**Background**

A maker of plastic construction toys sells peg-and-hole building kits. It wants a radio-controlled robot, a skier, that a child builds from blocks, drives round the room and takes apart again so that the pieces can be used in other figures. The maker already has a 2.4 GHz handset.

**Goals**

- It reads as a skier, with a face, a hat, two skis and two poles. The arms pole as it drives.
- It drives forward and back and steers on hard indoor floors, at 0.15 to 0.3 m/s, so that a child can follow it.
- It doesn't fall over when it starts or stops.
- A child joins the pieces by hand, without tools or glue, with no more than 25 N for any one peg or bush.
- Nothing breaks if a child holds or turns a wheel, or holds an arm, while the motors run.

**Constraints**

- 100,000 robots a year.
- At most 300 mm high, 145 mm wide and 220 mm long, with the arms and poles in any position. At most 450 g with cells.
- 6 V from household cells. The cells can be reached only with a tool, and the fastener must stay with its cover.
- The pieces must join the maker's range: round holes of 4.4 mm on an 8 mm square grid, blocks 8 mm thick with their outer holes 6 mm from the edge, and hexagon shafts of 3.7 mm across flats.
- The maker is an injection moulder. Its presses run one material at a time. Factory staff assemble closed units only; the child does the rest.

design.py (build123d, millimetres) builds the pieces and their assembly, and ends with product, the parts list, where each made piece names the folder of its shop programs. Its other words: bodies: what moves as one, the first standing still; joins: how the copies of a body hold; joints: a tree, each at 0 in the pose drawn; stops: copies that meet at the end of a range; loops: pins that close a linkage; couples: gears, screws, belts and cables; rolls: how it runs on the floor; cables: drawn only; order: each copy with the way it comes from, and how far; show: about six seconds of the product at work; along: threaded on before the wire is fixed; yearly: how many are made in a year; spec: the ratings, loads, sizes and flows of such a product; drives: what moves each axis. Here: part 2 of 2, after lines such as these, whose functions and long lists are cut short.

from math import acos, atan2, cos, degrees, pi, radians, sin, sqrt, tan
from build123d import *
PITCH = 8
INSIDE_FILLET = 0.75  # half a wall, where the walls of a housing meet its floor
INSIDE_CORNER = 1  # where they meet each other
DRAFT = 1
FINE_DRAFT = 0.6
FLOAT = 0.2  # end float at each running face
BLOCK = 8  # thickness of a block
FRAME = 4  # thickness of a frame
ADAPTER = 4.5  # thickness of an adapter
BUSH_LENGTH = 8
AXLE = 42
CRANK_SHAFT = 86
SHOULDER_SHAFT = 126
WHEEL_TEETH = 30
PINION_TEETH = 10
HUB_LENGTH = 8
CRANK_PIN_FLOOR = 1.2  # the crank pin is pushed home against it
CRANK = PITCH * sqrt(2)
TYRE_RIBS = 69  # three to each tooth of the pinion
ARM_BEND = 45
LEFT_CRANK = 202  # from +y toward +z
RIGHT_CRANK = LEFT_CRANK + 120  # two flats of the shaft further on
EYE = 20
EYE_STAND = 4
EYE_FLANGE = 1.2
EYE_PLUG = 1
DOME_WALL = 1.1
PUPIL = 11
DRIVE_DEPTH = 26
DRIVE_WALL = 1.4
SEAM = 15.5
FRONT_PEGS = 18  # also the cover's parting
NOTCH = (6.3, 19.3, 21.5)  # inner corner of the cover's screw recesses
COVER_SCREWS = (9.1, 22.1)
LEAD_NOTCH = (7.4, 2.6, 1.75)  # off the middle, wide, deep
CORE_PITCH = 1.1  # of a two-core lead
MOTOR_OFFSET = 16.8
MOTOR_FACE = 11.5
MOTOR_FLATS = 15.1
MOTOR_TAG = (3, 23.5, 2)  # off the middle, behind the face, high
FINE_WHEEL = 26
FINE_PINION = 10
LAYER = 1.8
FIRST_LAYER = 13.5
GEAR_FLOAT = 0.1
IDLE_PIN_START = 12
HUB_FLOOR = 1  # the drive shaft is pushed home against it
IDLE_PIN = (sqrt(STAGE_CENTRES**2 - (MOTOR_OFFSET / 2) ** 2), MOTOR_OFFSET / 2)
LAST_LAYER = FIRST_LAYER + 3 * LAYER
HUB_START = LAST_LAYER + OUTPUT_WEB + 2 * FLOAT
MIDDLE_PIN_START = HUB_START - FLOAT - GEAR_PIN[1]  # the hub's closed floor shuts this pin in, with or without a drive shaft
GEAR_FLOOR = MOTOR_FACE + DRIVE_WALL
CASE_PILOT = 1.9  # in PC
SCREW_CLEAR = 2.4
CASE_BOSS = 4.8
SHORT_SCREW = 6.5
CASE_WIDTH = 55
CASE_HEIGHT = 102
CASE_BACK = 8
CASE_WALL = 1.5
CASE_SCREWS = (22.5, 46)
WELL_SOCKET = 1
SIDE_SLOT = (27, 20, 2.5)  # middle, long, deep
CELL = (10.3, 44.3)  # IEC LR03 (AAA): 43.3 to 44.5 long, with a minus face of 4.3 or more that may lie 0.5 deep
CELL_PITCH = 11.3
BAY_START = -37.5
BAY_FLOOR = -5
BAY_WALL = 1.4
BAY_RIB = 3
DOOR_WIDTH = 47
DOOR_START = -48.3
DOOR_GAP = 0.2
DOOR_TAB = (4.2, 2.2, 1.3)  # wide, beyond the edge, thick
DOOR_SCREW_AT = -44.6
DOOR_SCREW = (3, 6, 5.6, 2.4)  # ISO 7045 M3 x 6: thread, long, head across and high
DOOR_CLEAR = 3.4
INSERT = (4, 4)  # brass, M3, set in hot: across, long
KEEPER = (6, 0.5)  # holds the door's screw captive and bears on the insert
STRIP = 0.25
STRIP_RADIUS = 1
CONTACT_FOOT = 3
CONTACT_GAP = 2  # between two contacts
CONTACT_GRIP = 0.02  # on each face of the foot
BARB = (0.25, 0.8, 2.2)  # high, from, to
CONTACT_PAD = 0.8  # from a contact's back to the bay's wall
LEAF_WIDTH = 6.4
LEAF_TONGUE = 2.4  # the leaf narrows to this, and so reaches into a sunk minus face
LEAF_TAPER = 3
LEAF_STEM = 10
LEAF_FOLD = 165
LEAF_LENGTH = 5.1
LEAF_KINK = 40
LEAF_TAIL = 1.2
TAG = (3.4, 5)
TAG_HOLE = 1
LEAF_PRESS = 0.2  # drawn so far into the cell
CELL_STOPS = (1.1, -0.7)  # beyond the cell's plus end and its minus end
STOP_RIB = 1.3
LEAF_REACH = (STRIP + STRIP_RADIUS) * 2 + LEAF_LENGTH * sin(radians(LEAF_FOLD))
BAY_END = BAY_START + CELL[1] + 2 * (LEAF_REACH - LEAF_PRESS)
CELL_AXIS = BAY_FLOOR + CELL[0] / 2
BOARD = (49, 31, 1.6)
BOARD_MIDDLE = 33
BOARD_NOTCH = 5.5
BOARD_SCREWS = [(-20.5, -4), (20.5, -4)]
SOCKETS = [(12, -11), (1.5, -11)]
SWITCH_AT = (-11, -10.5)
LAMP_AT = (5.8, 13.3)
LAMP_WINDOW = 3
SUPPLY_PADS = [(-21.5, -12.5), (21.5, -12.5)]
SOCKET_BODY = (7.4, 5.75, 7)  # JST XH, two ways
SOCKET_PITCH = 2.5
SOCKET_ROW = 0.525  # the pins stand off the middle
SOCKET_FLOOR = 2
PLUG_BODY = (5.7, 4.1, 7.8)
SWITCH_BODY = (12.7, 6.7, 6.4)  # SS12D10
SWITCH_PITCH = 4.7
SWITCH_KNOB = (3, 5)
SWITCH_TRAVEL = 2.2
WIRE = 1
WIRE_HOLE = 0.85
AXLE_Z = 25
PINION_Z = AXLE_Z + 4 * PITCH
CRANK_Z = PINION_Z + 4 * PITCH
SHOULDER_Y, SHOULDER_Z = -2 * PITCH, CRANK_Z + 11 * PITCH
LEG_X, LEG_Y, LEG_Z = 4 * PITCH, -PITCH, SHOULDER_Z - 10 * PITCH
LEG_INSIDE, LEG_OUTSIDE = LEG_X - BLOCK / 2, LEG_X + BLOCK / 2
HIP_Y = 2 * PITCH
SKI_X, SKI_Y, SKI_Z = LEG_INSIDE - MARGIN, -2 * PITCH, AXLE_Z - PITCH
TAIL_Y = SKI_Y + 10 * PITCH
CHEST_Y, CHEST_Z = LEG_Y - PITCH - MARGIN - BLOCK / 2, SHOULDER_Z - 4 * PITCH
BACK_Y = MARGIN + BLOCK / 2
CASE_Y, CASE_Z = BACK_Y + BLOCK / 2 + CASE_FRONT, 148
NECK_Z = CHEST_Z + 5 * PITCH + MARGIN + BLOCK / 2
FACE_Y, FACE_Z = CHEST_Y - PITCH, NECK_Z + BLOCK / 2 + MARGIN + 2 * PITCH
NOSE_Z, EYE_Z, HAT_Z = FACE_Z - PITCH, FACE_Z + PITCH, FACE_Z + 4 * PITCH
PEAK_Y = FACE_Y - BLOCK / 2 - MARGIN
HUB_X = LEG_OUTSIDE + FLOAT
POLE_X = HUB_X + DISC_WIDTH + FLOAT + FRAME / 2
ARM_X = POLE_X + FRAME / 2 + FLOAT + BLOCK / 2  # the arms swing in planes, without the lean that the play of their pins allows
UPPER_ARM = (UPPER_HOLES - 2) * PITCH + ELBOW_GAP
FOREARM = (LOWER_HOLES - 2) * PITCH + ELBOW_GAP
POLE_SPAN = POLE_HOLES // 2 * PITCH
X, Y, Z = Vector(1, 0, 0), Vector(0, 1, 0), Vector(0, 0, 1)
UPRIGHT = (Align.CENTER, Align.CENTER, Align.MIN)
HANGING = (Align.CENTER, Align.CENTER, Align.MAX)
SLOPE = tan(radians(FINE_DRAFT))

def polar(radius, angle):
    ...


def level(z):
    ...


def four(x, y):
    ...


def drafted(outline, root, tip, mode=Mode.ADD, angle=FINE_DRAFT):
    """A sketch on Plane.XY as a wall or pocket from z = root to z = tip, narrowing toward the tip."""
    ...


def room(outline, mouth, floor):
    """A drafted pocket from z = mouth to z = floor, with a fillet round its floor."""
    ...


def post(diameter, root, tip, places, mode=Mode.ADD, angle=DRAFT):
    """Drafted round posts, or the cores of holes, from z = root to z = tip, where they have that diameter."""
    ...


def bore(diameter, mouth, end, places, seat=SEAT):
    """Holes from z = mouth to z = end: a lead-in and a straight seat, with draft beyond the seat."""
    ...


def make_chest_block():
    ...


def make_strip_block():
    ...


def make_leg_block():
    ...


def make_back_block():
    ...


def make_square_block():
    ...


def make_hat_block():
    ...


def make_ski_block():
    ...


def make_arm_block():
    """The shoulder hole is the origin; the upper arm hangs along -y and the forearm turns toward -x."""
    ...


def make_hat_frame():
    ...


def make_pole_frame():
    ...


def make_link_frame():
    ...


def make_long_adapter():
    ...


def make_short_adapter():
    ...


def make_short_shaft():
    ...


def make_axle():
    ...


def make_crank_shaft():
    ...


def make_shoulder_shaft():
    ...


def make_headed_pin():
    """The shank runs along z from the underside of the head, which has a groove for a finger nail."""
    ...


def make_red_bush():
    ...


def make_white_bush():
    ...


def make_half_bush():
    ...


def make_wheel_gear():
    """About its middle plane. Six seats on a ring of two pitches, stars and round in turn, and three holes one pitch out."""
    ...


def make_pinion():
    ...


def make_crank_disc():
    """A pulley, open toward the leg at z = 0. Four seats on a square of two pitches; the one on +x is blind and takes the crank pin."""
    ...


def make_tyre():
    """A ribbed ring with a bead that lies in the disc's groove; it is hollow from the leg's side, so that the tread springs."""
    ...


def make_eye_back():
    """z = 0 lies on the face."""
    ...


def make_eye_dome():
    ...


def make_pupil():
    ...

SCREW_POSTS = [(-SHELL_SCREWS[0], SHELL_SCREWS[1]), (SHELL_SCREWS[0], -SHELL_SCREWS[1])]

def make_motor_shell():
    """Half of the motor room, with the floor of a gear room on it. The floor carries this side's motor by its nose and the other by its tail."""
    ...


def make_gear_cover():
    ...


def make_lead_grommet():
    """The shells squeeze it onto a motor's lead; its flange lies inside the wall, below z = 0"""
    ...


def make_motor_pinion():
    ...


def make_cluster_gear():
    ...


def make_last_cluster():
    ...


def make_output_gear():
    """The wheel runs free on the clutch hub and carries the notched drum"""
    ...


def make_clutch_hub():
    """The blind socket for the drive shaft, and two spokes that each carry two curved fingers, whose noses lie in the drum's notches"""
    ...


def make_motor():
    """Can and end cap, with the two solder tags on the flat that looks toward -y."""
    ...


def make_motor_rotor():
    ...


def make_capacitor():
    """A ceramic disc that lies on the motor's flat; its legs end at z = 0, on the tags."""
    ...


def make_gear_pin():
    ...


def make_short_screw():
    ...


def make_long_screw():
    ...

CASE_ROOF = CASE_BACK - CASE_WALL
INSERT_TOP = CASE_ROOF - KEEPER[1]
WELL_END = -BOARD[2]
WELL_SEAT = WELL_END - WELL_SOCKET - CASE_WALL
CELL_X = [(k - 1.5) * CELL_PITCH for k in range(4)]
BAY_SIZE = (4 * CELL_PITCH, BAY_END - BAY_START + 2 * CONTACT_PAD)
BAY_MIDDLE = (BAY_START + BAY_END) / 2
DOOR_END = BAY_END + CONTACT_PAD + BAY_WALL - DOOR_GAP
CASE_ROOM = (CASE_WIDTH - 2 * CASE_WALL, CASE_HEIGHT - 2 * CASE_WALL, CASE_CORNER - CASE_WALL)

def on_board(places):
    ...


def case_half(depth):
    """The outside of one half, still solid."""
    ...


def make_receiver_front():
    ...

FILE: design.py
def make_receiver_back():
    """With the cell bay and its door seat, the board's posts, and windows for plugs, switch and lamp"""
    half, ledge = case_half(CASE_BACK), CASE_ROOF - BAY_WALL
    bay, middle, pilots = BAY_SIZE, BAY_MIDDLE, four(*CASE_SCREWS)
    ledge_end, lean = DOOR_END + DOOR_GAP + BAY_WALL, 2 * (CASE_ROOF - BAY_FLOOR) * SLOPE
    with BuildPart() as back:
        add(half)
        # up to the ledge under the door, and up to the roof beyond it
        for start, floor in ((-CASE_ROOM[1] / 2, ledge), (ledge_end, CASE_ROOF)):
            with BuildSketch(mode=Mode.PRIVATE) as outline:
                with Locations((0, (start + CASE_ROOM[1] / 2) / 2)):
                    RectangleRounded(CASE_ROOM[0], CASE_ROOM[1] / 2 - start, CASE_ROOM[2])
            room(outline, 0, floor)
        with BuildSketch(mode=Mode.PRIVATE) as outline:
            with Locations((0, middle)):
                Rectangle(bay[0] + 2 * BAY_WALL, bay[1] + 2 * BAY_WALL)
        drafted(outline, CASE_ROOF, BAY_FLOOR - BAY_WALL)
        root = back.edges(Select.LAST).filter_by_position(Axis.Z, ledge - 0.01, ledge + 0.01)
        fillet(root.sort_by(Axis.Y)[:-1], INSIDE_FILLET)  # all but the end with the door's tabs
        with BuildSketch(mode=Mode.PRIVATE) as outline:
            with Locations((0, middle)):
                RectangleRounded(bay[0] + lean, bay[1] + lean, INSIDE_CORNER)
        room(outline, CASE_ROOF, BAY_FLOOR)
        # the door's seat and the ways for its tabs
        with BuildSketch(level(CASE_ROOF)):
            with Locations((0, (DOOR_START + DOOR_END) / 2)):
                RectangleRounded(DOOR_WIDTH + 2 * DOOR_GAP, DOOR_END - DOOR_START + 2 * DOOR_GAP, 1.2)
        extrude(amount=CASE_WALL, mode=Mode.SUBTRACT)
        with Locations(*[(side * CELL_PITCH, DOOR_END + DOOR_GAP, CASE_ROOF) for side in (-1, 1)]):
            Box(DOOR_TAB[0] + 2 * DOOR_GAP, 2 * DOOR_TAB[1] + 1, DOOR_TAB[2] + 0.5, align=HANGING, mode=Mode.SUBTRACT)
        # Ribs between the cells. Each contact is gripped between pads behind it and ribs in front of it.
        # These ribs also stop a cell before it overbends a leaf, and keep a reversed cell off the plus leaf.
        with BuildSketch(level(BAY_FLOOR)):
            with Locations(*[(k * CELL_PITCH, middle) for k in (-1, 0, 1)]):
                Rectangle(1.2, CELL[1] - 10)
            for wall, inward, joints in ((BAY_END, -1, (-2, -1, 1, 2)), (BAY_START, 1, (-2, 0, 2))):
                with Locations(*[(k * CELL_PITCH, wall) for k in joints]):
                    Rectangle(CONTACT_GAP, 2 * CONTACT_PAD + 0.6)
                for k, x in enumerate(CELL_X):
                    near, far = STRIP - CONTACT_GRIP, LEAF_REACH - LEAF_PRESS + CELL_STOPS[(k + (inward > 0)) % 2]
                    with Locations(*[(x + side * (LEAF_WIDTH + 0.5 + STOP_RIB) / 2, wall + inward * (near + far) / 2) for side in (-1, 1)]):
                        Rectangle(STOP_RIB, far - near)
                with Locations(*[(x, wall - inward * CONTACT_PAD) for x in CELL_X]):
                    Rectangle(LEAF_WIDTH - 1.4, 2 * (CONTACT_PAD + CONTACT_GRIP))
            with Locations((0, middle)):
                Rectangle(bay[0] + 1, bay[1] + 1, mode=Mode.INTERSECT)
        extrude(amount=BAY_RIB)
        with Locations(*[(x, BAY_END - 0.5, BAY_FLOOR) for x in (CELL_X[0], CELL_X[-1])]):
            Box(TAG[0] + 0.4, 1, BAY_WALL, align=HANGING, mode=Mode.SUBTRACT)
        # screw posts
        post(CASE_BOSS, CASE_ROOF, WELL_END - WELL_SOCKET, pilots)
        bore(CASE_PILOT, WELL_END - WELL_SOCKET, WELL_SEAT + SHORT_SCREW + 2, pilots)
        post(CASE_BOSS, CASE_ROOF, 0, on_board(BOARD_SCREWS))
        bore(CASE_PILOT, 0, SHORT_SCREW - BOARD[2] + 1, on_board(BOARD_SCREWS))
        # the insert's boss, tied to the end wall and the bay
        post(2 * INSERT[0], CASE_ROOF, 0, [(0, DOOR_SCREW_AT)], angle=FINE_DRAFT)
        with Locations((0, DOOR_SCREW_AT, CASE_ROOF)):
            Box(INSERT[0], 2 * (DOOR_SCREW_AT + CASE_HEIGHT / 2) - CASE_WALL, INSERT[1], align=HANGING)
        post(KEEPER[0] + 0.3, CASE_ROOF, INSERT_TOP, [(0, DOOR_SCREW_AT)], Mode.SUBTRACT)
        bore(INSERT[0], INSERT_TOP, INSERT_TOP - INSERT[1] - 1, [(0, DOOR_SCREW_AT)], seat=INSERT[1])
        # room over the switch, and windows
        with Locations((*on_board([SWITCH_AT])[0], CASE_ROOF)):
            Box(SWITCH_BODY[0] + 0.8, SWITCH_BODY[1] + 0.4, 0.4, align=UPRIGHT, mode=Mode.SUBTRACT)
        with BuildSketch(level(CASE_ROOF)):
            with Locations(*on_board(SOCKETS)):
                RectangleRounded(SOCKET_BODY[0] + 0.8, SOCKET_BODY[1] + 0.8, 0.5)
            with Locations(*on_board([SWITCH_AT])):
                RectangleRounded(SWITCH_KNOB[0] + SWITCH_TRAVEL + 1, SWITCH_KNOB[0] + 1, 0.5)
            with Locations(*on_board([LAMP_AT])):
                Circle(LAMP_WINDOW / 2)
        extrude(amount=CASE_WALL, mode=Mode.SUBTRACT)
        with Locations((-CASE_WIDTH / 2, SIDE_SLOT[0], 0)):
            Box(2 * CASE_WALL + 1, SIDE_SLOT[1], 2 * SIDE_SLOT[2], mode=Mode.SUBTRACT)
    return back.part


def make_battery_door():
    """Its inner face is z = 0"""
    with BuildPart() as door:
        with BuildSketch():
            with Locations((0, (DOOR_START + DOOR_END) / 2)):
                RectangleRounded(DOOR_WIDTH, DOOR_END - DOOR_START, 1)
        extrude(amount=CASE_WALL, taper=DRAFT)
        with Locations(*[(side * CELL_PITCH, DOOR_END, 0) for side in (-1, 1)]):
            Box(DOOR_TAB[0], 2 * DOOR_TAB[1], DOOR_TAB[2], align=HANGING)
        with Locations(*[(0, BAY_MIDDLE + side * CELL[1] / 4, 0) for side in (-1, 1)]):  # ribs over the cells
            Box(4 * CELL_PITCH - 4, 1, 0.9, align=HANGING)
        bore(DOOR_CLEAR, CASE_WALL, 0, [(0, DOOR_SCREW_AT)])
    return door.part


def make_screw_keeper():
    with BuildPart() as keeper:
        Cylinder(KEEPER[0] / 2, KEEPER[1], align=HANGING)
        Hole(DOOR_SCREW[0] / 2)
    return keeper.part


def make_door_screw():
    thread, length, head, high = DOOR_SCREW
    r = thread / 2
    with BuildPart() as screw:
        with BuildSketch(Plane.XZ):
            Polygon((0, -length), (r - 0.35, -length), (r, 0.35 - length), (r, 0), (head / 2, 0), (head / 2, 1.1), (1.6, high), (0, high), align=None)
        revolve(axis=Axis.Z)
        with BuildSketch(level(high)):
            Rectangle(thread, 0.7)
            Rectangle(0.7, thread)
        extrude(amount=-1.5, mode=Mode.SUBTRACT)
    return screw.part


def make_door_insert():
    """Its knurl is drawn plain"""
    with BuildPart() as insert:
        Cylinder(INSERT[0] / 2, INSERT[1], align=HANGING)
        Hole(DOOR_SCREW[0] / 2)
    return insert.part


def foot_half(cells):
    return (cells * CELL_PITCH - CONTACT_GAP) / 2 + 0.03


def contact(cells, tag=False):
    """A barbed foot on y = 0 with a folded leaf for each cell, which stands out toward +z"""
    inner, outer, half = STRIP_RADIUS, STRIP_RADIUS + STRIP, foot_half(cells)
    fold, run = Vector(LEAF_STEM, outer), polar(1, LEAF_FOLD)
    kink, last = fold + run * LEAF_LENGTH, LEAF_FOLD + LEAF_KINK
    taper = [(LEAF_WIDTH, 0), (LEAF_WIDTH + 1, 0), (LEAF_WIDTH + 1, LEAF_STEM), (LEAF_TONGUE, LEAF_STEM), (LEAF_TONGUE, LEAF_TAPER)]
    with BuildPart() as part:
        with BuildSketch():
            Rectangle(2 * half, CONTACT_FOOT, align=(Align.CENTER, Align.MIN))
            for side in (-1, 1):
                Polygon(*[(side * x, y) for x, y in ((half, BARB[1]), (half + BARB[0], BARB[2]), (half, BARB[2]))][::side], align=None)
            if tag:
                Rectangle(*TAG, align=(Align.CENTER, Align.MAX))
                with Locations((0, TAG[0] / 2 - TAG[1])):
                    Circle(TAG_HOLE / 2, mode=Mode.SUBTRACT)
        extrude(amount=STRIP)
        with BuildSketch(*[Plane.YZ.offset((k - (cells - 1) / 2) * CELL_PITCH) for k in range(cells)]):
            with BuildLine():
                for r in (inner, outer):
                    Line((CONTACT_FOOT, outer - r), (LEAF_STEM, outer - r))
                    CenterArc(fold, r, -90, LEAF_FOLD)
                    Line(fold + polar(r, LEAF_FOLD - 90), kink + polar(r, LEAF_FOLD - 90))
                    CenterArc(kink, r, LEAF_FOLD - 90, LEAF_KINK)
                    Line(kink + polar(r, last - 90), kink + polar(r, last - 90) + polar(LEAF_TAIL, last))
                Line((CONTACT_FOOT, 0), (CONTACT_FOOT, STRIP))
                Line(*[kink + polar(r, last - 90) + polar(LEAF_TAIL, last) for r in (inner, outer)])
            make_face()
        extrude(amount=LEAF_WIDTH / 2, both=True)
        root = fold + polar(outer, LEAF_FOLD - 90)
        with BuildSketch(*[Plane(((k - (cells - 1) / 2) * CELL_PITCH, root.X, root.Y), x_dir=X, z_dir=(0, -run.Y, run.X)) for k in range(cells)]):
            for side in (-1, 1):
                Polygon(*[(side * x / 2, y) for x, y in taper][::side], align=None)
        extrude(amount=LEAF_TAIL + STRIP, both=True, mode=Mode.SUBTRACT)
    return part.part


def make_bridge_contact():
    return contact(2)


def make_end_contact():
    return contact(1, tag=True)


def make_cell():
    with BuildPart() as cell:
        Cylinder(CELL[0] / 2, CELL[1] - 1.2, align=UPRIGHT)
        chamfer(cell.edges().filter_by(GeomType.CIRCLE), 0.4)
        Cylinder(1.85, CELL[1], align=UPRIGHT)
    return cell.part


SOCKET_PINS = [(side * SOCKET_PITCH / 2, SOCKET_ROW) for side in (-1, 1)]
SWITCH_PINS = [(k * SWITCH_PITCH, 0) for k in (-1, 0, 1)]


def make_receiver_board():
    with BuildPart() as board:
        with BuildSketch() as outline:
            Rectangle(*BOARD[:2])
            with Locations(*[(side * BOARD[0] / 2, BOARD[1] / 2) for side in (-1, 1)]):
                Rectangle(2 * BOARD_NOTCH, 2 * BOARD_NOTCH, mode=Mode.SUBTRACT)
            fillet(outline.vertices(), 1)
            with Locations(*BOARD_SCREWS):
                Circle(SCREW_CLEAR / 2, mode=Mode.SUBTRACT)
            with Locations(*SOCKETS):
                with Locations(*SOCKET_PINS):
                    Circle(0.5, mode=Mode.SUBTRACT)
            with Locations(SWITCH_AT):
                with Locations(*SWITCH_PINS):
                    Circle(0.75, mode=Mode.SUBTRACT)
            with Locations(*SUPPLY_PADS):
                Circle(WIRE_HOLE / 2, mode=Mode.SUBTRACT)
        extrude(amount=BOARD[2])
    return board.part


def make_motor_socket():
    with BuildPart() as socket:
        Box(*SOCKET_BODY, align=UPRIGHT)
        with Locations((0, 0, SOCKET_FLOOR)):
            Box(PLUG_BODY[0] - 0.04, PLUG_BODY[1] - 0.04, SOCKET_BODY[2], align=UPRIGHT, mode=Mode.SUBTRACT)
            with Locations((0, SOCKET_BODY[1] / 2)):
                Box(1.7, 3, SOCKET_BODY[2], align=UPRIGHT, mode=Mode.SUBTRACT)
        with Locations(*SOCKET_PINS):
            Cylinder(0.45, 3.4, align=HANGING)
    return socket.part


def make_motor_plug():
    with BuildPart() as plug:
        Box(*PLUG_BODY, align=UPRIGHT)
        with Locations((0, PLUG_BODY[1] / 2, 0)):  # key
            Box(1.5, 1.4, PLUG_BODY[2], align=UPRIGHT)
        with Locations((0, 0, PLUG_BODY[2])):  # finger flange
            Box(SOCKET_BODY[0], SOCKET_BODY[1] - 0.2, 0.8, align=HANGING)
    return plug.part


def make_switch():
    with BuildPart() as switch:
        Box(*SWITCH_BODY, align=UPRIGHT)
        with Locations((0, 0, SWITCH_BODY[2] - 0.5)):
            Box(2 * SWITCH_KNOB[0] + SWITCH_TRAVEL, SWITCH_KNOB[0] + 2.1, 2.6, align=HANGING, mode=Mode.SUBTRACT)
            Box(SWITCH_KNOB[0] + SWITCH_TRAVEL + 0.2, SWITCH_KNOB[0] + 0.2, 1, align=UPRIGHT, mode=Mode.SUBTRACT)
        with Locations(*SWITCH_PINS):
            Cylinder(0.65, 3.4, align=HANGING)
    return switch.part


def make_switch_slider():
    with BuildPart() as slider:
        with Locations((0, 0, SWITCH_BODY[2] - 0.55)):
            Box(2 * SWITCH_KNOB[0], SWITCH_KNOB[0] + 2, 2.5, align=HANGING)
            Box(SWITCH_KNOB[0], SWITCH_KNOB[0], SWITCH_KNOB[1] + 0.55, align=UPRIGHT)
    return slider.part


# ---- Placing
SIDES = (1, -1)  # left, right


def place(x, y, z, x_dir, z_dir):
    return Plane((x, y, z), x_dir=x_dir, z_dir=z_dir).location


def facing(x, y, z):
    """Upright, its z toward the front."""
    return place(x, y, z, X, -Y)


def axial(side, x, y, z, angle=0):
    """On an axis across the robot, its z outward and its x at that angle from +y toward +z."""
    return place(side * x, y, z, Vector(0, cos(radians(angle)), sin(radians(angle))), X * side)


def in_drive(side, at=(0, 0), z=0, angle=0):
    return axial(side, 0, 0, PINION_Z) * Pos(*at, z) * Rot(0, 0, angle)


def in_case(x=0, y=0, z=0):
    return place(0, CASE_Y, CASE_Z, -X, Y) * Pos(x, y, z)


def direction(start, end):
    return degrees(atan2(end[1] - start[1], end[0] - start[0]))


def meshed(wheel_at, wheel_angle, pinion_at):
    """The angle at which a pinion of the drive block meshes with that wheel."""
    line = direction(wheel_at, pinion_at)
    return line + 180 + 180 / FINE_PINION + (line - wheel_angle) * FINE_WHEEL / FINE_PINION


def linkage(crank_angle):
    """Crank pin (y, z), hand pin (y, z), and the arm's and the pole's angle."""
    shoulder = Vector(SHOULDER_Y, SHOULDER_Z)
    pin, hand = Vector(0, CRANK_Z) + polar(CRANK, crank_angle), Vector(0, -UPPER_ARM) + polar(FOREARM, 270 - ARM_BEND)
    span = (pin - shoulder).length
    reach = direction(tuple(shoulder), tuple(pin)) - degrees(acos((span**2 + hand.length**2 - POLE_SPAN**2) / (2 * span * hand.length)))
    at = shoulder + polar(hand.length, reach)
    return (pin.X, pin.Y), (at.X, at.Y), reach - direction((0, 0), tuple(hand)), direction(tuple(pin), tuple(at))


PINION_ANGLE = 90
CRANK_ANGLE = {1: LEFT_CRANK, -1: RIGHT_CRANK}
CRANK_PIN, HAND, ARM_ANGLE, POLE_ANGLE = ({s: linkage(CRANK_ANGLE[s])[k] for s in SIDES} for k in range(4))
MOTOR_AT = (0, MOTOR_OFFSET)
THIRD_ANGLE = meshed((0, 0), PINION_ANGLE, IDLE_PIN)
SECOND_ANGLE = meshed(IDLE_PIN, THIRD_ANGLE, (0, 0))
FIRST_ANGLE = meshed((0, 0), SECOND_ANGLE, IDLE_PIN)
ROTOR_ANGLE = meshed(IDLE_PIN, FIRST_ANGLE, MOTOR_AT)
CLUSTERS = [(IDLE_PIN, FIRST_LAYER, FIRST_ANGLE), ((0, 0), FIRST_LAYER + LAYER, SECOND_ANGLE)]
EYE_PLACES = [facing(s * 2 * PITCH, FACE_Y - BLOCK / 2, EYE_Z) for s in SIDES]
ARM_OUTSIDE, POLE_INSIDE = ARM_X + BLOCK / 2, POLE_X - FRAME / 2

if __name__ == "__main__":
    chest_block, strip_block, leg_block, ski_block = make_chest_block(), make_strip_block(), make_leg_block(), make_ski_block()
    square_block, hat_block, arm_block, hat_frame = make_square_block(), make_hat_block(), make_arm_block(), make_hat_frame()
    pole_frame, link_frame, long_adapter, short_shaft = make_pole_frame(), make_link_frame(), make_long_adapter(), make_short_shaft()
    axle, headed_pin, red_bush, white_bush, half_bush = make_axle(), make_headed_pin(), make_red_bush(), make_white_bush(), make_half_bush()
    wheel_gear, pinion, crank_disc = make_wheel_gear(), make_pinion(), make_crank_disc()
    eye_back, eye_dome, pupil = make_eye_back(), make_eye_dome(), make_pupil()
    motor_shell, gear_cover, motor, motor_rotor, capacitor = make_motor_shell(), make_gear_cover(), make_motor(), make_motor_rotor(), make_capacitor()
    motor_pinion, cluster_gear, output_gear, gear_pin = make_motor_pinion(), make_cluster_gear(), make_output_gear(), make_gear_pin()
    last_cluster, clutch_hub, lead_grommet = make_last_cluster(), make_clutch_hub(), make_lead_grommet()
    short_screw, long_screw, cell = make_short_screw(), make_long_screw(), make_cell()
    bridge_contact, end_contact, motor_socket, motor_plug = make_bridge_contact(), make_end_contact(), make_motor_socket(), make_motor_plug()
    assembly = Compound(children=[
        *[place(s * LEG_X, LEG_Y, LEG_Z, Y, -X) * leg_block for s in SIDES],  # Leg block
        *[place(s * LEG_X, HIP_Y / 2, PINION_Z, Z, Y) * link_frame for s in SIDES],  # Link frame
        *[place(s * LEG_X, HIP_Y, PINION_Z, Y, X) * strip_block for s in SIDES],  # Strip block
        *[place(s * SKI_X, SKI_Y, SKI_Z, X * s, Z * s) * ski_block for s in SIDES],  # Ski block
        *[place(s * LEG_INSIDE, 0, PINION_Z + k * 2 * PITCH, Y, X * -s) * long_adapter for s in SIDES for k in (1, -1)],  # Long adapter
        *[place(s * SKI_X, TAIL_Y, SKI_Z + BLOCK / 2, Y, Z) * long_adapter for s in SIDES],  # Long adapter
        *[facing(s * 3 * PITCH, CHEST_Y, CHEST_Z) * chest_block for s in SIDES],  # Chest block
        *[place(s * PITCH, CHEST_Y, CHEST_Z, Z, X) * link_frame for s in SIDES],  # Link frame
        facing(0, CHEST_Y, CHEST_Z) * strip_block,  # Strip block-3
        *[facing(0, CHEST_Y - BLOCK / 2, CHEST_Z + k * 3 * PITCH) * long_adapter for k in (1, 0, -1)],  # Long adapter
        facing(0, BACK_Y, CHEST_Z) * make_back_block(),  # Back block-1
        Location((0, CHEST_Y, NECK_Z)) * square_block,  # Square block-1
        facing(0, FACE_Y, FACE_Z) * square_block,  # Square block-2
        place(0, FACE_Y, HAT_Z, Z, -Y) * hat_block,  # Hat block-1
        place(0, PEAK_Y, HAT_Z, -Y, Z) * hat_block,  # Hat block-2
        *[Location((0, FACE_Y, HAT_Z + k * PITCH)) * hat_frame for k in (-1, 1)],  # Hat frame
        *[place(s * 3 * PITCH, FACE_Y, HAT_Z - PITCH, Z, X) * hat_frame for s in SIDES],  # Hat frame
        facing(0, PEAK_Y - PITCH, HAT_Z) * hat_frame,  # Hat frame-5
        place(0, FACE_Y + BLOCK / 2, NOSE_Z, Z, Y) * make_short_adapter(),  # Short adapter-1
        *[at * eye_back for at in EYE_PLACES],  # Eye back
        *[at * Pos(0, DOME_WALL + (PUPIL - EYE) / 2 + 0.02, EYE_STAND + EYE_FLANGE + EYE_PLUG) * pupil for at in EYE_PLACES],  # Pupil
        *[at * Pos(0, 0, EYE_STAND + EYE_FLANGE) * eye_dome for at in EYE_PLACES],  # Eye dome
        *[axial(s, HUB_X + HUB_LENGTH / 2, 0, AXLE_Z) * wheel_gear for s in SIDES],  # Wheel gear
        *[axial(s, HUB_X + HUB_LENGTH + BUSH_LENGTH / 2 - AXLE, 0, AXLE_Z) * axle for s in SIDES],  # Axle
        *[axial(s, HUB_X + HUB_LENGTH, 0, AXLE_Z, 120) * half_bush for s in SIDES],  # Half bush
        *[axial(-s, FLOAT - LEG_INSIDE, 0, AXLE_Z) * red_bush for s in SIDES],  # Red bush
        *[axial(s, HUB_X + HUB_LENGTH / 2, 0, PINION_Z, PINION_ANGLE) * pinion for s in SIDES],  # Pinion
        *[axial(s, HUB_START + HUB_FLOOR, 0, PINION_Z, PINION_ANGLE) * short_shaft for s in SIDES],  # Short shaft
        axial(1, -CRANK_SHAFT / 2, 0, CRANK_Z, LEFT_CRANK) * make_crank_shaft(),  # Crank shaft-1
        *[axial(-s, FLOAT - LEG_INSIDE, 0, CRANK_Z, LEFT_CRANK) * red_bush for s in SIDES],  # Red bush
        *[axial(s, HUB_X, 0, CRANK_Z, CRANK_ANGLE[s]) * crank_disc for s in SIDES],  # Crank disc
        axial(-1, HUB_X, 0, CRANK_Z, 270 + 180 / TYRE_RIBS) * make_tyre(),  # Tyre-1
        *[axial(s, HUB_X + CRANK_PIN_FLOOR, *CRANK_PIN[s], CRANK_ANGLE[s]) * short_shaft for s in SIDES],  # Short shaft
        *[axial(s, POLE_X, *CRANK_PIN[s], POLE_ANGLE[s]) * pole_frame for s in SIDES],  # Pole frame
        *[axial(s, POLE_X + FRAME / 2 + FLOAT, *CRANK_PIN[s], CRANK_ANGLE[s]) * red_bush for s in SIDES],  # Red bush
        *[axial(1, s * ARM_X, SHOULDER_Y, SHOULDER_Z, ARM_ANGLE[s]) * arm_block for s in SIDES],  # Arm block
        *[axial(-s, -ARM_OUTSIDE, *HAND[s]) * headed_pin for s in SIDES],  # Headed pin
        *[axial(-s, FLOAT - POLE_INSIDE, *HAND[s]) * red_bush for s in SIDES],  # Red bush
        axial(1, -SHOULDER_SHAFT / 2, SHOULDER_Y, SHOULDER_Z) * make_shoulder_shaft(),  # Shoulder shaft-1
        *[axial(s, HUB_X, SHOULDER_Y, SHOULDER_Z) * white_bush for s in SIDES],  # White bush
        *[axial(s, HUB_X + BUSH_LENGTH, SHOULDER_Y, SHOULDER_Z) * half_bush for s in SIDES],  # Half bush
        *[axial(s, ARM_OUTSIDE + FLOAT, SHOULDER_Y, SHOULDER_Z) * red_bush for s in SIDES],  # Red bush
        facing(0, FACE_Y + BLOCK / 2 + ADAPTER, NOSE_Z) * Rot(0, 0, 60) * headed_pin,  # Headed pin-3
        facing(0, FACE_Y - BLOCK / 2, NOSE_Z) * Rot(0, 0, 60) * white_bush,  # White bush-3
        *[in_drive(s) * motor_shell for s in SIDES],  # Motor shell
        *[in_drive(s) * gear_cover for s in SIDES],  # Gear cover
        *[in_drive(s, MOTOR_AT, MOTOR_FACE) * motor for s in SIDES],  # Motor
        *[in_drive(s, MOTOR_AT, MOTOR_FACE) * motor_rotor for s in SIDES],  # Motor rotor
        *[in_drive(s, (0, MOTOR_OFFSET - MOTOR_FLATS / 2 - 0.9), MOTOR_FACE - MOTOR_TAG[1] + 0.2) * capacitor for s in SIDES],  # Capacitor
        *[place(0, DRIVE_DEPTH / 2 - DRIVE_WALL, PINION_Z + s * LEAD_NOTCH[0], X, Y) * lead_grommet for s in SIDES],  # Lead grommet
        *[in_drive(s, MOTOR_AT, FIRST_LAYER - GEAR_FLOAT, ROTOR_ANGLE) * motor_pinion for s in SIDES],  # Motor pinion
        *[in_drive(s, *stage) * cluster_gear for s in SIDES for stage in CLUSTERS],  # Cluster gear
        *[in_drive(s, IDLE_PIN, FIRST_LAYER + 2 * LAYER, THIRD_ANGLE) * last_cluster for s in SIDES],  # Last cluster
        *[in_drive(s, (0, 0), LAST_LAYER, PINION_ANGLE) * output_gear for s in SIDES],  # Output gear
        *[in_drive(s, (0, 0), HUB_START, PINION_ANGLE) * clutch_hub for s in SIDES],  # Clutch hub
        *[in_drive(s, at, z) * gear_pin for s in SIDES for at, z in ((IDLE_PIN, IDLE_PIN_START), ((0, 0), MIDDLE_PIN_START))],  # Gear pin
        *[in_drive(s, at, GEAR_FLOOR) * long_screw for s in SIDES for at in SCREW_POSTS],  # Long screw
        *[in_drive(s, at, NOTCH[2]) * short_screw for s in SIDES for at in four(*COVER_SCREWS)],  # Short screw
        in_case() * make_receiver_front(),  # Receiver front-1
        in_case() * make_receiver_back(),  # Receiver back-1
        in_case(z=CASE_ROOF) * make_battery_door(),  # Battery door-1
        *[in_case(*at, WELL_SEAT) * Rot(180, 0, 0) * short_screw for at in four(*CASE_SCREWS)],  # Short screw
        *[in_case(*at, -BOARD[2]) * Rot(180, 0, 0) * short_screw for at in on_board(BOARD_SCREWS)],  # Short screw
        in_case(0, DOOR_SCREW_AT, CASE_BACK) * make_door_screw(),  # Door screw-1
        in_case(0, DOOR_SCREW_AT, CASE_ROOF) * make_screw_keeper(),  # Screw keeper-1
        in_case(0, DOOR_SCREW_AT, INSERT_TOP) * make_door_insert(),  # Door insert-1
        *[in_case(x, BAY_END, BAY_FLOOR) * Rot(90, 0, 0) * end_contact for x in (CELL_X[0], CELL_X[-1])],  # End contact
        in_case(0, BAY_END, BAY_FLOOR) * Rot(90, 0, 0) * bridge_contact,  # Bridge contact-1
        *[in_case(s * CELL_PITCH, BAY_START, BAY_FLOOR) * Rot(90, 180, 0) * bridge_contact for s in (-1, 1)],  # Bridge contact
        *[in_case(x, BAY_MIDDLE, CELL_AXIS) * Rot(180 * k - 90, 0, 0) * Pos(0, 0, -CELL[1] / 2) * cell for k, x in enumerate(CELL_X)],  # Cell
        in_case(0, BOARD_MIDDLE, -BOARD[2]) * make_receiver_board(),  # Receiver board-1
        *[in_case(*at) * motor_socket for at in on_board(SOCKETS)],  # Motor socket
        *[in_case(*at, SOCKET_FLOOR) * motor_plug for at in on_board(SOCKETS)],  # Motor plug
        in_case(*on_board([SWITCH_AT])[0]) * make_switch(),  # Switch-1
        in_case(*on_board([SWITCH_AT])[0]) * Pos(-SWITCH_TRAVEL / 2, 0, 0) * make_switch_slider(),  # Switch slider-1
    ])


# ---- The product
def made(name, material, finish, **more):
    return {name: {"folder": name.lower().replace(" ", "_"), "material": material, "finish": finish, **more}}


def copies(name, *numbers):
    return [f"{name}-{n}" for n in numbers]


def across(y, z, x=0):
    return {"at": [x, y, z], "axis": [1, 0, 0]}


def put(names, way=None, travel=30, **more):
    return {"put": [names] if isinstance(names, str) else names, **({"from": list(way), "travel": travel} if way else {}), **more}


TEAL, RED, YELLOW, BLUE, GREEN = "#3fb4bc plastic", "#e8392f plastic", "#fbb829 plastic", "#1e82d2 plastic", "#23a046 plastic"
WHITE, GREY, BLACK, SMOKE = "#f6f4f6 plastic", "#c6c6c4 plastic", "#222225 plastic", "#4a3e3a plastic"  # the smoky PC lets some light through
POM = "acetal (POM)"

MOTOR_NAME, SWITCH_NAME = "brushed DC motor 130, 6 V 1.2 A 12000 rpm, knurled shaft", "slide switch SS12D10, 30 V 3 A"
STAGE = FINE_WHEEL / FINE_PINION
RATIO = STAGE**4 * WHEEL_TEETH / PINION_TEETH
MOTOR_RPM, STAGE_EFFICIENCY = 12000, 0.92
MOTOR_CONSTANT, FREE_AMPS, RATED_AMPS, CLUTCH_TORQUE = 0.0041, 0.16, 0.35, 0.08
RATED_TORQUE = MOTOR_CONSTANT * (RATED_AMPS - FREE_AMPS) * RATIO * STAGE_EFFICIENCY**5
PEAK_TORQUE = CLUTCH_TORQUE * WHEEL_TEETH / PINION_TEETH * STAGE_EFFICIENCY

pieces = {
    **made("Leg block", "ABS", TEAL), **made("Chest block", "ABS", TEAL), **made("Strip block", "ABS", YELLOW),
    **made("Ski block", "ABS", RED), **made("Square block", "ABS", RED), **made("Back block", "ABS", GREEN),
    **made("Hat block", "ABS", BLUE), **made("Arm block", "ABS", YELLOW), **made("Hat frame", "ABS", WHITE),
    **made("Pole frame", "ABS", WHITE), **made("Link frame", "ABS", BLACK), **made("Long adapter", "ABS", RED),
    **made("Short adapter", "ABS", BLUE), **made("Short shaft", POM, BLACK), **made("Axle", POM, BLACK),
    **made("Crank shaft", POM, BLACK), **made("Shoulder shaft", POM, BLACK), **made("Headed pin", POM, BLACK),
    **made("Red bush", "LDPE", "#d2232a plastic"), **made("White bush", POM, WHITE), **made("Half bush", POM, WHITE),
    **made("Wheel gear", "PA6", GREY), **made("Pinion", POM, GREY), **made("Crank disc", POM, GREY),
    **made("Tyre", "TPE", "black rubber"), **made("Eye back", "ABS", WHITE), **made("Eye dome", "PC", "clear"),
    **made("Pupil", "PET", BLACK), **made("Motor shell", "ABS", BLACK), **made("Gear cover", "ABS", BLACK),
    **made("Motor pinion", POM, WHITE), **made("Cluster gear", "PA6", WHITE), **made("Last cluster", POM, WHITE),
    **made("Output gear", "PA6", WHITE), **made("Clutch hub", POM, BLACK), **made("Lead grommet", "TPE", "black rubber"),
    **made("Receiver front", "PC", SMOKE), **made("Receiver back", "PC", SMOKE), **made("Battery door", "PC", SMOKE),
    **made("Bridge contact", "spring steel", "nickel", flexible=True), **made("End contact", "spring steel", "nickel", flexible=True),
    **made("Receiver board", "FR4", "green"),
    "Motor": {"bought": MOTOR_NAME, "material": "steel", "finish": "zinc steel", "grams": 11},
    "Motor rotor": {"bought": MOTOR_NAME, "material": "steel", "finish": "steel", "grams": 6},
    "Capacitor": {"bought": "ceramic disc capacitor 100 nF 50 V", "material": "ceramic", "finish": "#c8782a plastic", "grams": 0.1},
    "Gear pin": {"bought": "dowel pin ISO 2338 1.5 x 12, length +0/-0.1", "material": "steel", "finish": "steel", "grams": 0.17},
    "Short screw": {"bought": "TAPPING 2.2x6.5"},
    "Long screw": {"bought": "TAPPING 2.2x16"},
    "Door screw": {"bought": "ISO7045 M3x6"},
    "Door insert": {"bought": "INSERT M3x4"},
    "Screw keeper": {"bought": "nylon retaining washer for M3 screws, 6 x 0.5", "material": "PA6", "finish": WHITE, "grams": 0.01},  # its gripping lip is drawn as a plain bore
    "Cell": {"bought": "CELL AAA"},
    "Motor socket": {"bought": "socket JST B2B-XH-A, 3 A", "material": "PA6", "finish": WHITE, "grams": 0.3},
    "Motor plug": {"bought": "plug JST XHP-2, 3 A", "material": "PA6", "finish": WHITE, "grams": 0.3},
    "Switch": {"bought": SWITCH_NAME, "material": "steel", "finish": "zinc steel", "grams": 1.2},
    "Switch slider": {"bought": SWITCH_NAME, "material": POM, "finish": BLACK, "grams": 0.2},
}

bodies = {"frame": [], "crank": ["Crank shaft-1", "Tyre-1", *copies("Crank disc", 1, 2), *copies("Short shaft", 3, 4), *copies("Red bush", 3, 4, 5, 6)], "switch": ["Switch slider-1"],
          "shoulder shaft": ["Shoulder shaft-1", *copies("White bush", 1, 2), *copies("Half bush", 3, 4), *copies("Red bush", 9, 10)]}
joints = [{"name": "crank", "type": "hinge", "on": "frame", "moves": "crank", **across(0, CRANK_Z)},
          {"name": "shoulder shaft", "type": "hinge", "on": "frame", "moves": "shoulder shaft", **across(SHOULDER_Y, SHOULDER_Z)}]
joins, couples, loops, drives, side_steps = [], [], [], [], {}
for n, s, side in ((1, 1, "left"), (2, -1, "right")):
    clusters = [*copies("Cluster gear", 2 * n - 1, 2 * n), f"Last cluster-{n}"]
    pins, adapters = copies("Gear pin", 2 * n - 1, 2 * n), copies("Long adapter", 2 * n - 1, 2 * n)
    leg, hip, ski, link, chest = f"Leg block-{n}", f"Strip block-{n}", f"Ski block-{n}", f"Link frame-{n}", f"Chest block-{n}"
    bodies |= {
        f"{side} wheel": [f"Wheel gear-{n}", f"Axle-{n}", f"Half bush-{n}", f"Red bush-{n}"],
        f"{side} pinion": [f"Pinion-{n}", f"Short shaft-{n}", f"Clutch hub-{n}", f"Output gear-{n}"],  # gear and hub turn as one until the clutch ratchets
        **{f"{side} gear {k + 1}": [gear] for k, gear in enumerate(clusters)},
        f"{side} rotor": [f"Motor rotor-{n}", f"Motor pinion-{n}"],
        f"{side} pole": [f"Pole frame-{n}"],
        f"{side} arm": [f"Arm block-{n}", f"Headed pin-{n}", f"Red bush-{n + 6}"],  # the hand pin is free to turn in the arm as well as in the pole
    }
    idle = (IDLE_PIN[0], PINION_Z + s * IDLE_PIN[1])
    axes = {"wheel": across(0, AXLE_Z, s * LEG_X), "pinion": across(0, PINION_Z, s * LEG_X), "gear 3": across(*idle, s * LAST_LAYER), "gear 2": across(0, PINION_Z, s * FRONT_PEGS),
            "gear 1": across(*idle, s * SEAM), "rotor": across(0, PINION_Z + s * MOTOR_OFFSET, s * MOTOR_FACE)}
    joints += [{"name": f"{side} {name}", "type": "hinge", "on": "frame", "moves": f"{side} {name}", **axis} for name, axis in axes.items()]
    joints += [{"name": f"{side} shoulder", "type": "hinge", "on": "shoulder shaft", "moves": f"{side} arm", **across(SHOULDER_Y, SHOULDER_Z, s * ARM_X)},
               {"name": f"{side} crank pin", "type": "hinge", "on": "crank", "moves": f"{side} pole", **across(*CRANK_PIN[s], s * POLE_X)}]
    loops += [{"between": [f"{side} pole", f"{side} arm"], **across(*HAND[s], s * POLE_X)}]
    train = [f"Output gear-{n}", *clusters[::-1], f"Motor pinion-{n}"]
    couples += [{"follows": f"{side} pinion", "drive": f"{side} wheel", "ratio": -WHEEL_TEETH / PINION_TEETH, "between": [f"Pinion-{n}", f"Wheel gear-{n}"]}]
    couples += [{"follows": f"{side} {fast}", "drive": f"{side} {slow}", "ratio": -STAGE, "between": [train[k + 1], train[k]]} for k, (slow, fast) in enumerate(zip(list(axes)[1:], list(axes)[2:]))]
    drives += [{"joint": f"{side} wheel", "by": [f"Motor-{n}", f"Motor rotor-{n}"], "rated": round(RATED_TORQUE, 2), "peak": round(PEAK_TORQUE, 2), "speed": round(6 * MOTOR_RPM / RATIO)}]
    pressed = [(leg, link), (hip, link), (ski, leg), (ski, hip), (f"Long adapter-{n + 4}", ski), (leg, chest), (leg, "Back block-1"),
               *[(a, b) for a in adapters for b in (leg, hip, f"Gear cover-{n}")],
               (chest, f"Link frame-{n + 2}"), ("Strip block-3", f"Link frame-{n + 2}"), (chest, "Square block-1"), *[(a, chest) for a in copies("Long adapter", 7, 8, 9)],
               ("Square block-2", f"Hat frame-{n + 2}"), ("Hat block-1", f"Hat frame-{n + 2}"), ("Hat block-1", f"Hat frame-{n}"),
               (f"Eye back-{n}", "Square block-2"),
               *[(f"Axle-{n}", f"{hub}-{n}") for hub in ("Wheel gear", "Half bush", "Red bush")], (f"Short shaft-{n}", f"Pinion-{n}"), (f"Short shaft-{n}", f"Clutch hub-{n}"),
               ("Crank shaft-1", f"Red bush-{n + 2}"), ("Crank shaft-1", f"Crank disc-{n}"), (f"Short shaft-{n + 2}", f"Crank disc-{n}"), (f"Short shaft-{n + 2}", f"Red bush-{n + 4}"),
               (f"Headed pin-{n}", f"Red bush-{n + 6}"), *[("Shoulder shaft-1", bush) for bush in (f"White bush-{n}", f"Half bush-{n + 2}", f"Red bush-{n + 8}")],
               (f"Motor rotor-{n}", f"Motor pinion-{n}"), *[(pin, f"Motor shell-{n}") for pin in pins],
               (f"End contact-{n}", "Receiver back-1"), (f"Motor plug-{n}", f"Motor socket-{n}")]  # the plug is held by its contacts and a detent
    joins += [[a, b, "press"] for a, b in pressed] + [[f"Capacitor-{n}", f"Motor-{n}", "solder"], [f"Motor socket-{n}", "Receiver board-1", "solder"]]
    joins += [[f"Eye dome-{n}", f"Eye back-{n}", "glue"], [f"Lead grommet-{n}", f"Motor shell-{n}", "clamp"]]
    out = X * s
    side_steps[side] = {
        "motor": [{"group": f"{side} motor", "steps": [put([f"Motor-{n}", f"Motor rotor-{n}"]), put(f"Capacitor-{n}", Z * -s, 10)]}],
        "gears": [*[put(gear, out, 15) for gear in clusters], put(f"Output gear-{n}", out, 15), put(f"Clutch hub-{n}", out, 15), put(f"Gear cover-{n}", out, 20),
                  put(copies("Short screw", *range(4 * n - 3, 4 * n + 1)), out, 15)],
        "leg": [{"group": f"{side} leg", "steps": [put(leg), put(link, Y, 10), put(hip, Y, 10), put(ski, -out, 10), put(f"Long adapter-{n + 4}", Z, 10)]}],
        "wheel": [put(f"Short shaft-{n}", out), put(f"Pinion-{n}", out, 15), put(f"Wheel gear-{n}", out, 15), put(f"Half bush-{n}", out, 10)],
        "axle": [{"group": f"{side} axle", "steps": [put(f"Axle-{n}"), put(f"Red bush-{n}", -out, 25)]}],
        "arm": [put(f"White bush-{n}", out), put(f"Half bush-{n + 2}", out), put(f"Short shaft-{n + 2}", out), put(f"Pole frame-{n}", out, 20), put(f"Red bush-{n + 4}", out, 15),
                put(f"Arm block-{n}", out, 20), put(f"Red bush-{n + 8}", out, 15), put(f"Headed pin-{n}", out), put(f"Red bush-{n + 6}", -out, 12)],
        "eye": [{"group": f"{side} eye", "steps": [put(f"Eye back-{n}"), put(f"Pupil-{n}", -Y, 10), put(f"Eye dome-{n}", -Y, 10)]}, put(f"@{side} eye", -Y, 15)],
    }
    side_steps[side]["leg"][:0] = side_steps[side]["axle"]
    side_steps[side]["leg"][-1]["steps"].append(put(f"@{side} axle", -out, 45))

left, right = side_steps["left"], side_steps["right"]
joins += [[a, b, "press"] for a, b in [
    *[(a, "Strip block-3") for a in (*copies("Long adapter", 7, 8, 9), "Square block-1")], ("Square block-2", "Square block-1"), ("Square block-2", "Hat frame-1"),
    ("Hat block-2", "Hat block-1"), ("Hat block-2", "Hat frame-5"), ("Short adapter-1", "Square block-2"), ("Headed pin-3", "White bush-3"),
    ("Receiver front-1", "Back block-1"), ("Door insert-1", "Receiver back-1"), *[(a, "Receiver back-1") for a in copies("Bridge contact", 1, 2, 3)]]]
joins += [["Switch-1", "Receiver board-1", "solder"]]
joins += [["Tyre-1", "Crank disc-2", "clamp"]]  # the tyre is stretched on and grips by its own tension, its bead in the groove
joints += [{"name": "switch", "type": "slide", "on": "frame", "moves": "switch", "at": list(in_case(*on_board([SWITCH_AT])[0], SWITCH_BODY[2]).position), "axis": [-1, 0, 0],
            "range": [0, SWITCH_TRAVEL], "holds_by": ["Switch slider-1", "Switch-1"]}]
couples += [{"follows": "crank", "drive": "right pinion", "between": ["Tyre-1", "Pinion-2"], "friction": True}]


def motor_wire(side, core):
    """One core of a motor's lead: from its tag through the grommet, then up the receiver's right side, clear of the battery door, to its plug."""
    z, lane = PINION_Z + side * LEAD_NOTCH[0], side * core * CORE_PITCH / 2
    spread = side * CORE_PITCH * 1.1 + lane
    plug = in_case(*on_board(SOCKETS)[side < 0], SOCKET_FLOOR + PLUG_BODY[2]).position + X * (side * core * SOCKET_PITCH / 2)
    beside, bottom, behind = -CASE_WIDTH / 2 - 2, CASE_Z - CASE_HEIGHT / 2, plug.Y + 9 - spread
    return [((side * (MOTOR_FACE - MOTOR_TAG[1] + 0.2), -core * MOTOR_TAG[0], z + side * 0.3), X * side), ((-side * 6, -core * MOTOR_TAG[0], z), X * side),
            ((lane, DRIVE_DEPTH / 2 - DRIVE_WALL - 2, z), Y), ((lane, DRIVE_DEPTH / 2 + 2, z), Y),
            ((lane - 1 + side, DRIVE_DEPTH / 2 + 9.5 - side * 1.2, z + 7), Z), ((-2 * PITCH + spread, CASE_Y - 10, CRANK_Z - 3), Z - X / 2),
            ((beside, CASE_Y + spread, bottom + 6), Z), ((beside, CASE_Y + spread, plug.Z - 12), Z), ((beside + 4, behind - 3.5, plug.Z + 2 + spread), X + Y),
            ((plug.X - 6.5, behind, plug.Z + 2 + spread), X), (tuple(plug), -Y)]


def supply_wire(end):
    """From an end contact's tag to its pad, in a loop that lets the board be lifted off its posts."""
    x, y = on_board(SUPPLY_PADS)[end]
    tag = in_case(CELL_X[end], BAY_END - STRIP / 2, BAY_FLOOR - TAG[1] + 1).position
    return [(tuple(tag), Z), (tuple(in_case(CELL_X[end], y - 1, -14).position), -Y), (tuple(in_case(CELL_X[end], y + 5, -20).position), Z),
            (tuple(in_case(x, y + 11, -14).position), Y), (tuple(in_case(x, y + 5.5, -9).position), -Z), (tuple(in_case(x, y, -BOARD[2]).position), Y)]


def cable(points, finish):
    return {"d": WIRE, "finish": finish, "through": [["frame", list(at), list(way)] for at, way in points]}


product = {
    "name": "Radio-controlled building-block skier",
    "yearly": 100000,
    "pieces": pieces,
    "bodies": bodies,
    "joins": joins,
    "joints": joints,
    "loops": loops,
    "couples": couples,
    "drives": drives,
    "stops": [{"joint": "switch", "at": at, "between": ["Switch slider-1", "Switch-1"]} for at in (0, SWITCH_TRAVEL)],
    "rolls": {"along": [0, -1, 0], "wheels": [["left wheel", "Wheel gear-1"], ["right wheel", "Wheel gear-2"]]},
    # Supply: four AAA cells in series, 6 V, 0.5 A running and 1.8 A as both motors start; red and black wire to the board,
    # then slide switch, a resettable fuse against shorts (holds 1.1 A, trips at 2.2 A) and a diode against reversed cells.
    # 6 V rail: two H-bridges of four MOSFETs, 4 A each, with a small MOSFET at each upper gate. Each motor has a black two-core lead, 26 AWG, with a keyed JST XH plug (3 A).
    # A motor runs on 0.2 to 0.3 A, and stalls at 0.9 A on fresh cells and 0.6 A on spent ones. The controller reads a 0.1 ohm shunt under each bridge and,
    # after 1 s above 0.45 A, cuts that motor until the button is let go. Behind that each motor has a resettable fuse (holds 0.35 A, trips at 0.75 A).
    # 3.3 V rail: regulator on the board, 30 mA, for the 2.4 GHz receiver, the controller and the pilot lamp. The switch cuts both rails.
    # There are no brakes, encoders or other sensors; the controller stops the motors when the handset's signal is lost.
    "cables": [*[cable(motor_wire(s, core), "black rubber") for s in SIDES for core in (1, -1)], cable(supply_wire(0), "red plastic"), cable(supply_wire(-1), "black plastic")],
    "order": [
        *left["motor"], *right["motor"],
        put("Motor shell-2"), put(copies("Gear pin", 3, 4), -X, 15), put(["@left motor"], X, 40), put(["@right motor"], X, 40),
        put(copies("Lead grommet", 1, 2), X, 20), put("Motor shell-1", X, 30),
        put(copies("Gear pin", 1, 2), X, 15), put(copies("Long screw", 1, 2), X), put(copies("Long screw", 3, 4), -X),
        put("Motor pinion-1", X, 15), put("Motor pinion-2", -X, 15),  # while an anvil still reaches the tail of each motor
        *left["gears"], *right["gears"],
        put(copies("Long adapter", 1, 2), X, 10), put(copies("Long adapter", 3, 4), -X, 10),
        *right["leg"], put("@right leg", -X, 40),
        {"group": "crank shaft", "steps": [put("Crank shaft-1"), put("Red bush-3", X), put("Red bush-4", -X)]}, put("@crank shaft", X, 30),
        *left["leg"], put("@left leg", X, 40),
        *left["wheel"], *right["wheel"],
        put("Crank disc-1", X, 15), {"group": "tyred disc", "steps": [put("Crank disc-2"), put("Tyre-1", -X, 15)]}, put("@tyred disc", -X, 15),
        {"group": "chest", "steps": [put("Strip block-3"), put("Link frame-3", X, 10), put("Link frame-4", -X, 10), put("Chest block-1", X, 10), put("Chest block-2", -X, 10),
                                     put(copies("Long adapter", 7, 8, 9), -Y, 10)]},
        put("@chest", -Y, 15), put("Back block-1", Y, 15),
        {"group": "board", "steps": [put("Receiver board-1"), put(copies("Motor socket", 1, 2), Y, 10), put(["Switch-1", "Switch slider-1"], Y, 10)]},
        {"group": "receiver", "steps": [put("Receiver back-1"), put("Door insert-1", Y, 10), put([*copies("End contact", 1, 2), *copies("Bridge contact", 1, 2, 3)], Y, 25), put("@board", -Y, 25),
                                        put(copies("Short screw", 13, 14), -Y, 15), put("Receiver front-1", -Y), put(copies("Short screw", 9, 10, 11, 12), -Y, 35)]},
        put("@receiver", Y, 15),
        {"group": "head", "steps": [put("Square block-2"), put("Short adapter-1", Y, 10), put("Headed pin-3", Y), put("White bush-3", -Y, 15), put("Hat frame-1", Z, 10),
                                    put("Hat block-1", Z, 10), put("Hat frame-2", Z, 10), put("Hat frame-3", X, 10), put("Hat frame-4", -X, 10), put("Hat block-2", -Y, 15),
                                    put("Hat frame-5", -Y, 10), *left["eye"], *right["eye"], put("Square block-1", -Z, 10)]},
        put("@head", Z, 15), put("Shoulder shaft-1", X, 110),
        *left["arm"], *right["arm"],
        put(copies("Cell", 1, 2, 3, 4), Y, 20), put("Screw keeper-1", Y, 10),
        put("Battery door-1", Y, 20, path=[[0, 0, -3], [0, 20, 0]], turn={"at": list(in_case(0, DOOR_END, CASE_ROOF).position), "axis": [1, 0, 0], "angle": 10}),
        put("Door screw-1", Y, 15), put(copies("Motor plug", 1, 2), Y, 15),
    ],
    "show": [{"move": {"switch": SWITCH_TRAVEL}, "seconds": 0.4}, {"move": {"roll": 320}, "seconds": 3}, {"move": {"roll": 0}, "seconds": 2.6}],
    "spec": {"grams": 400, "size": [None, None, 267], "volts": 6},
}
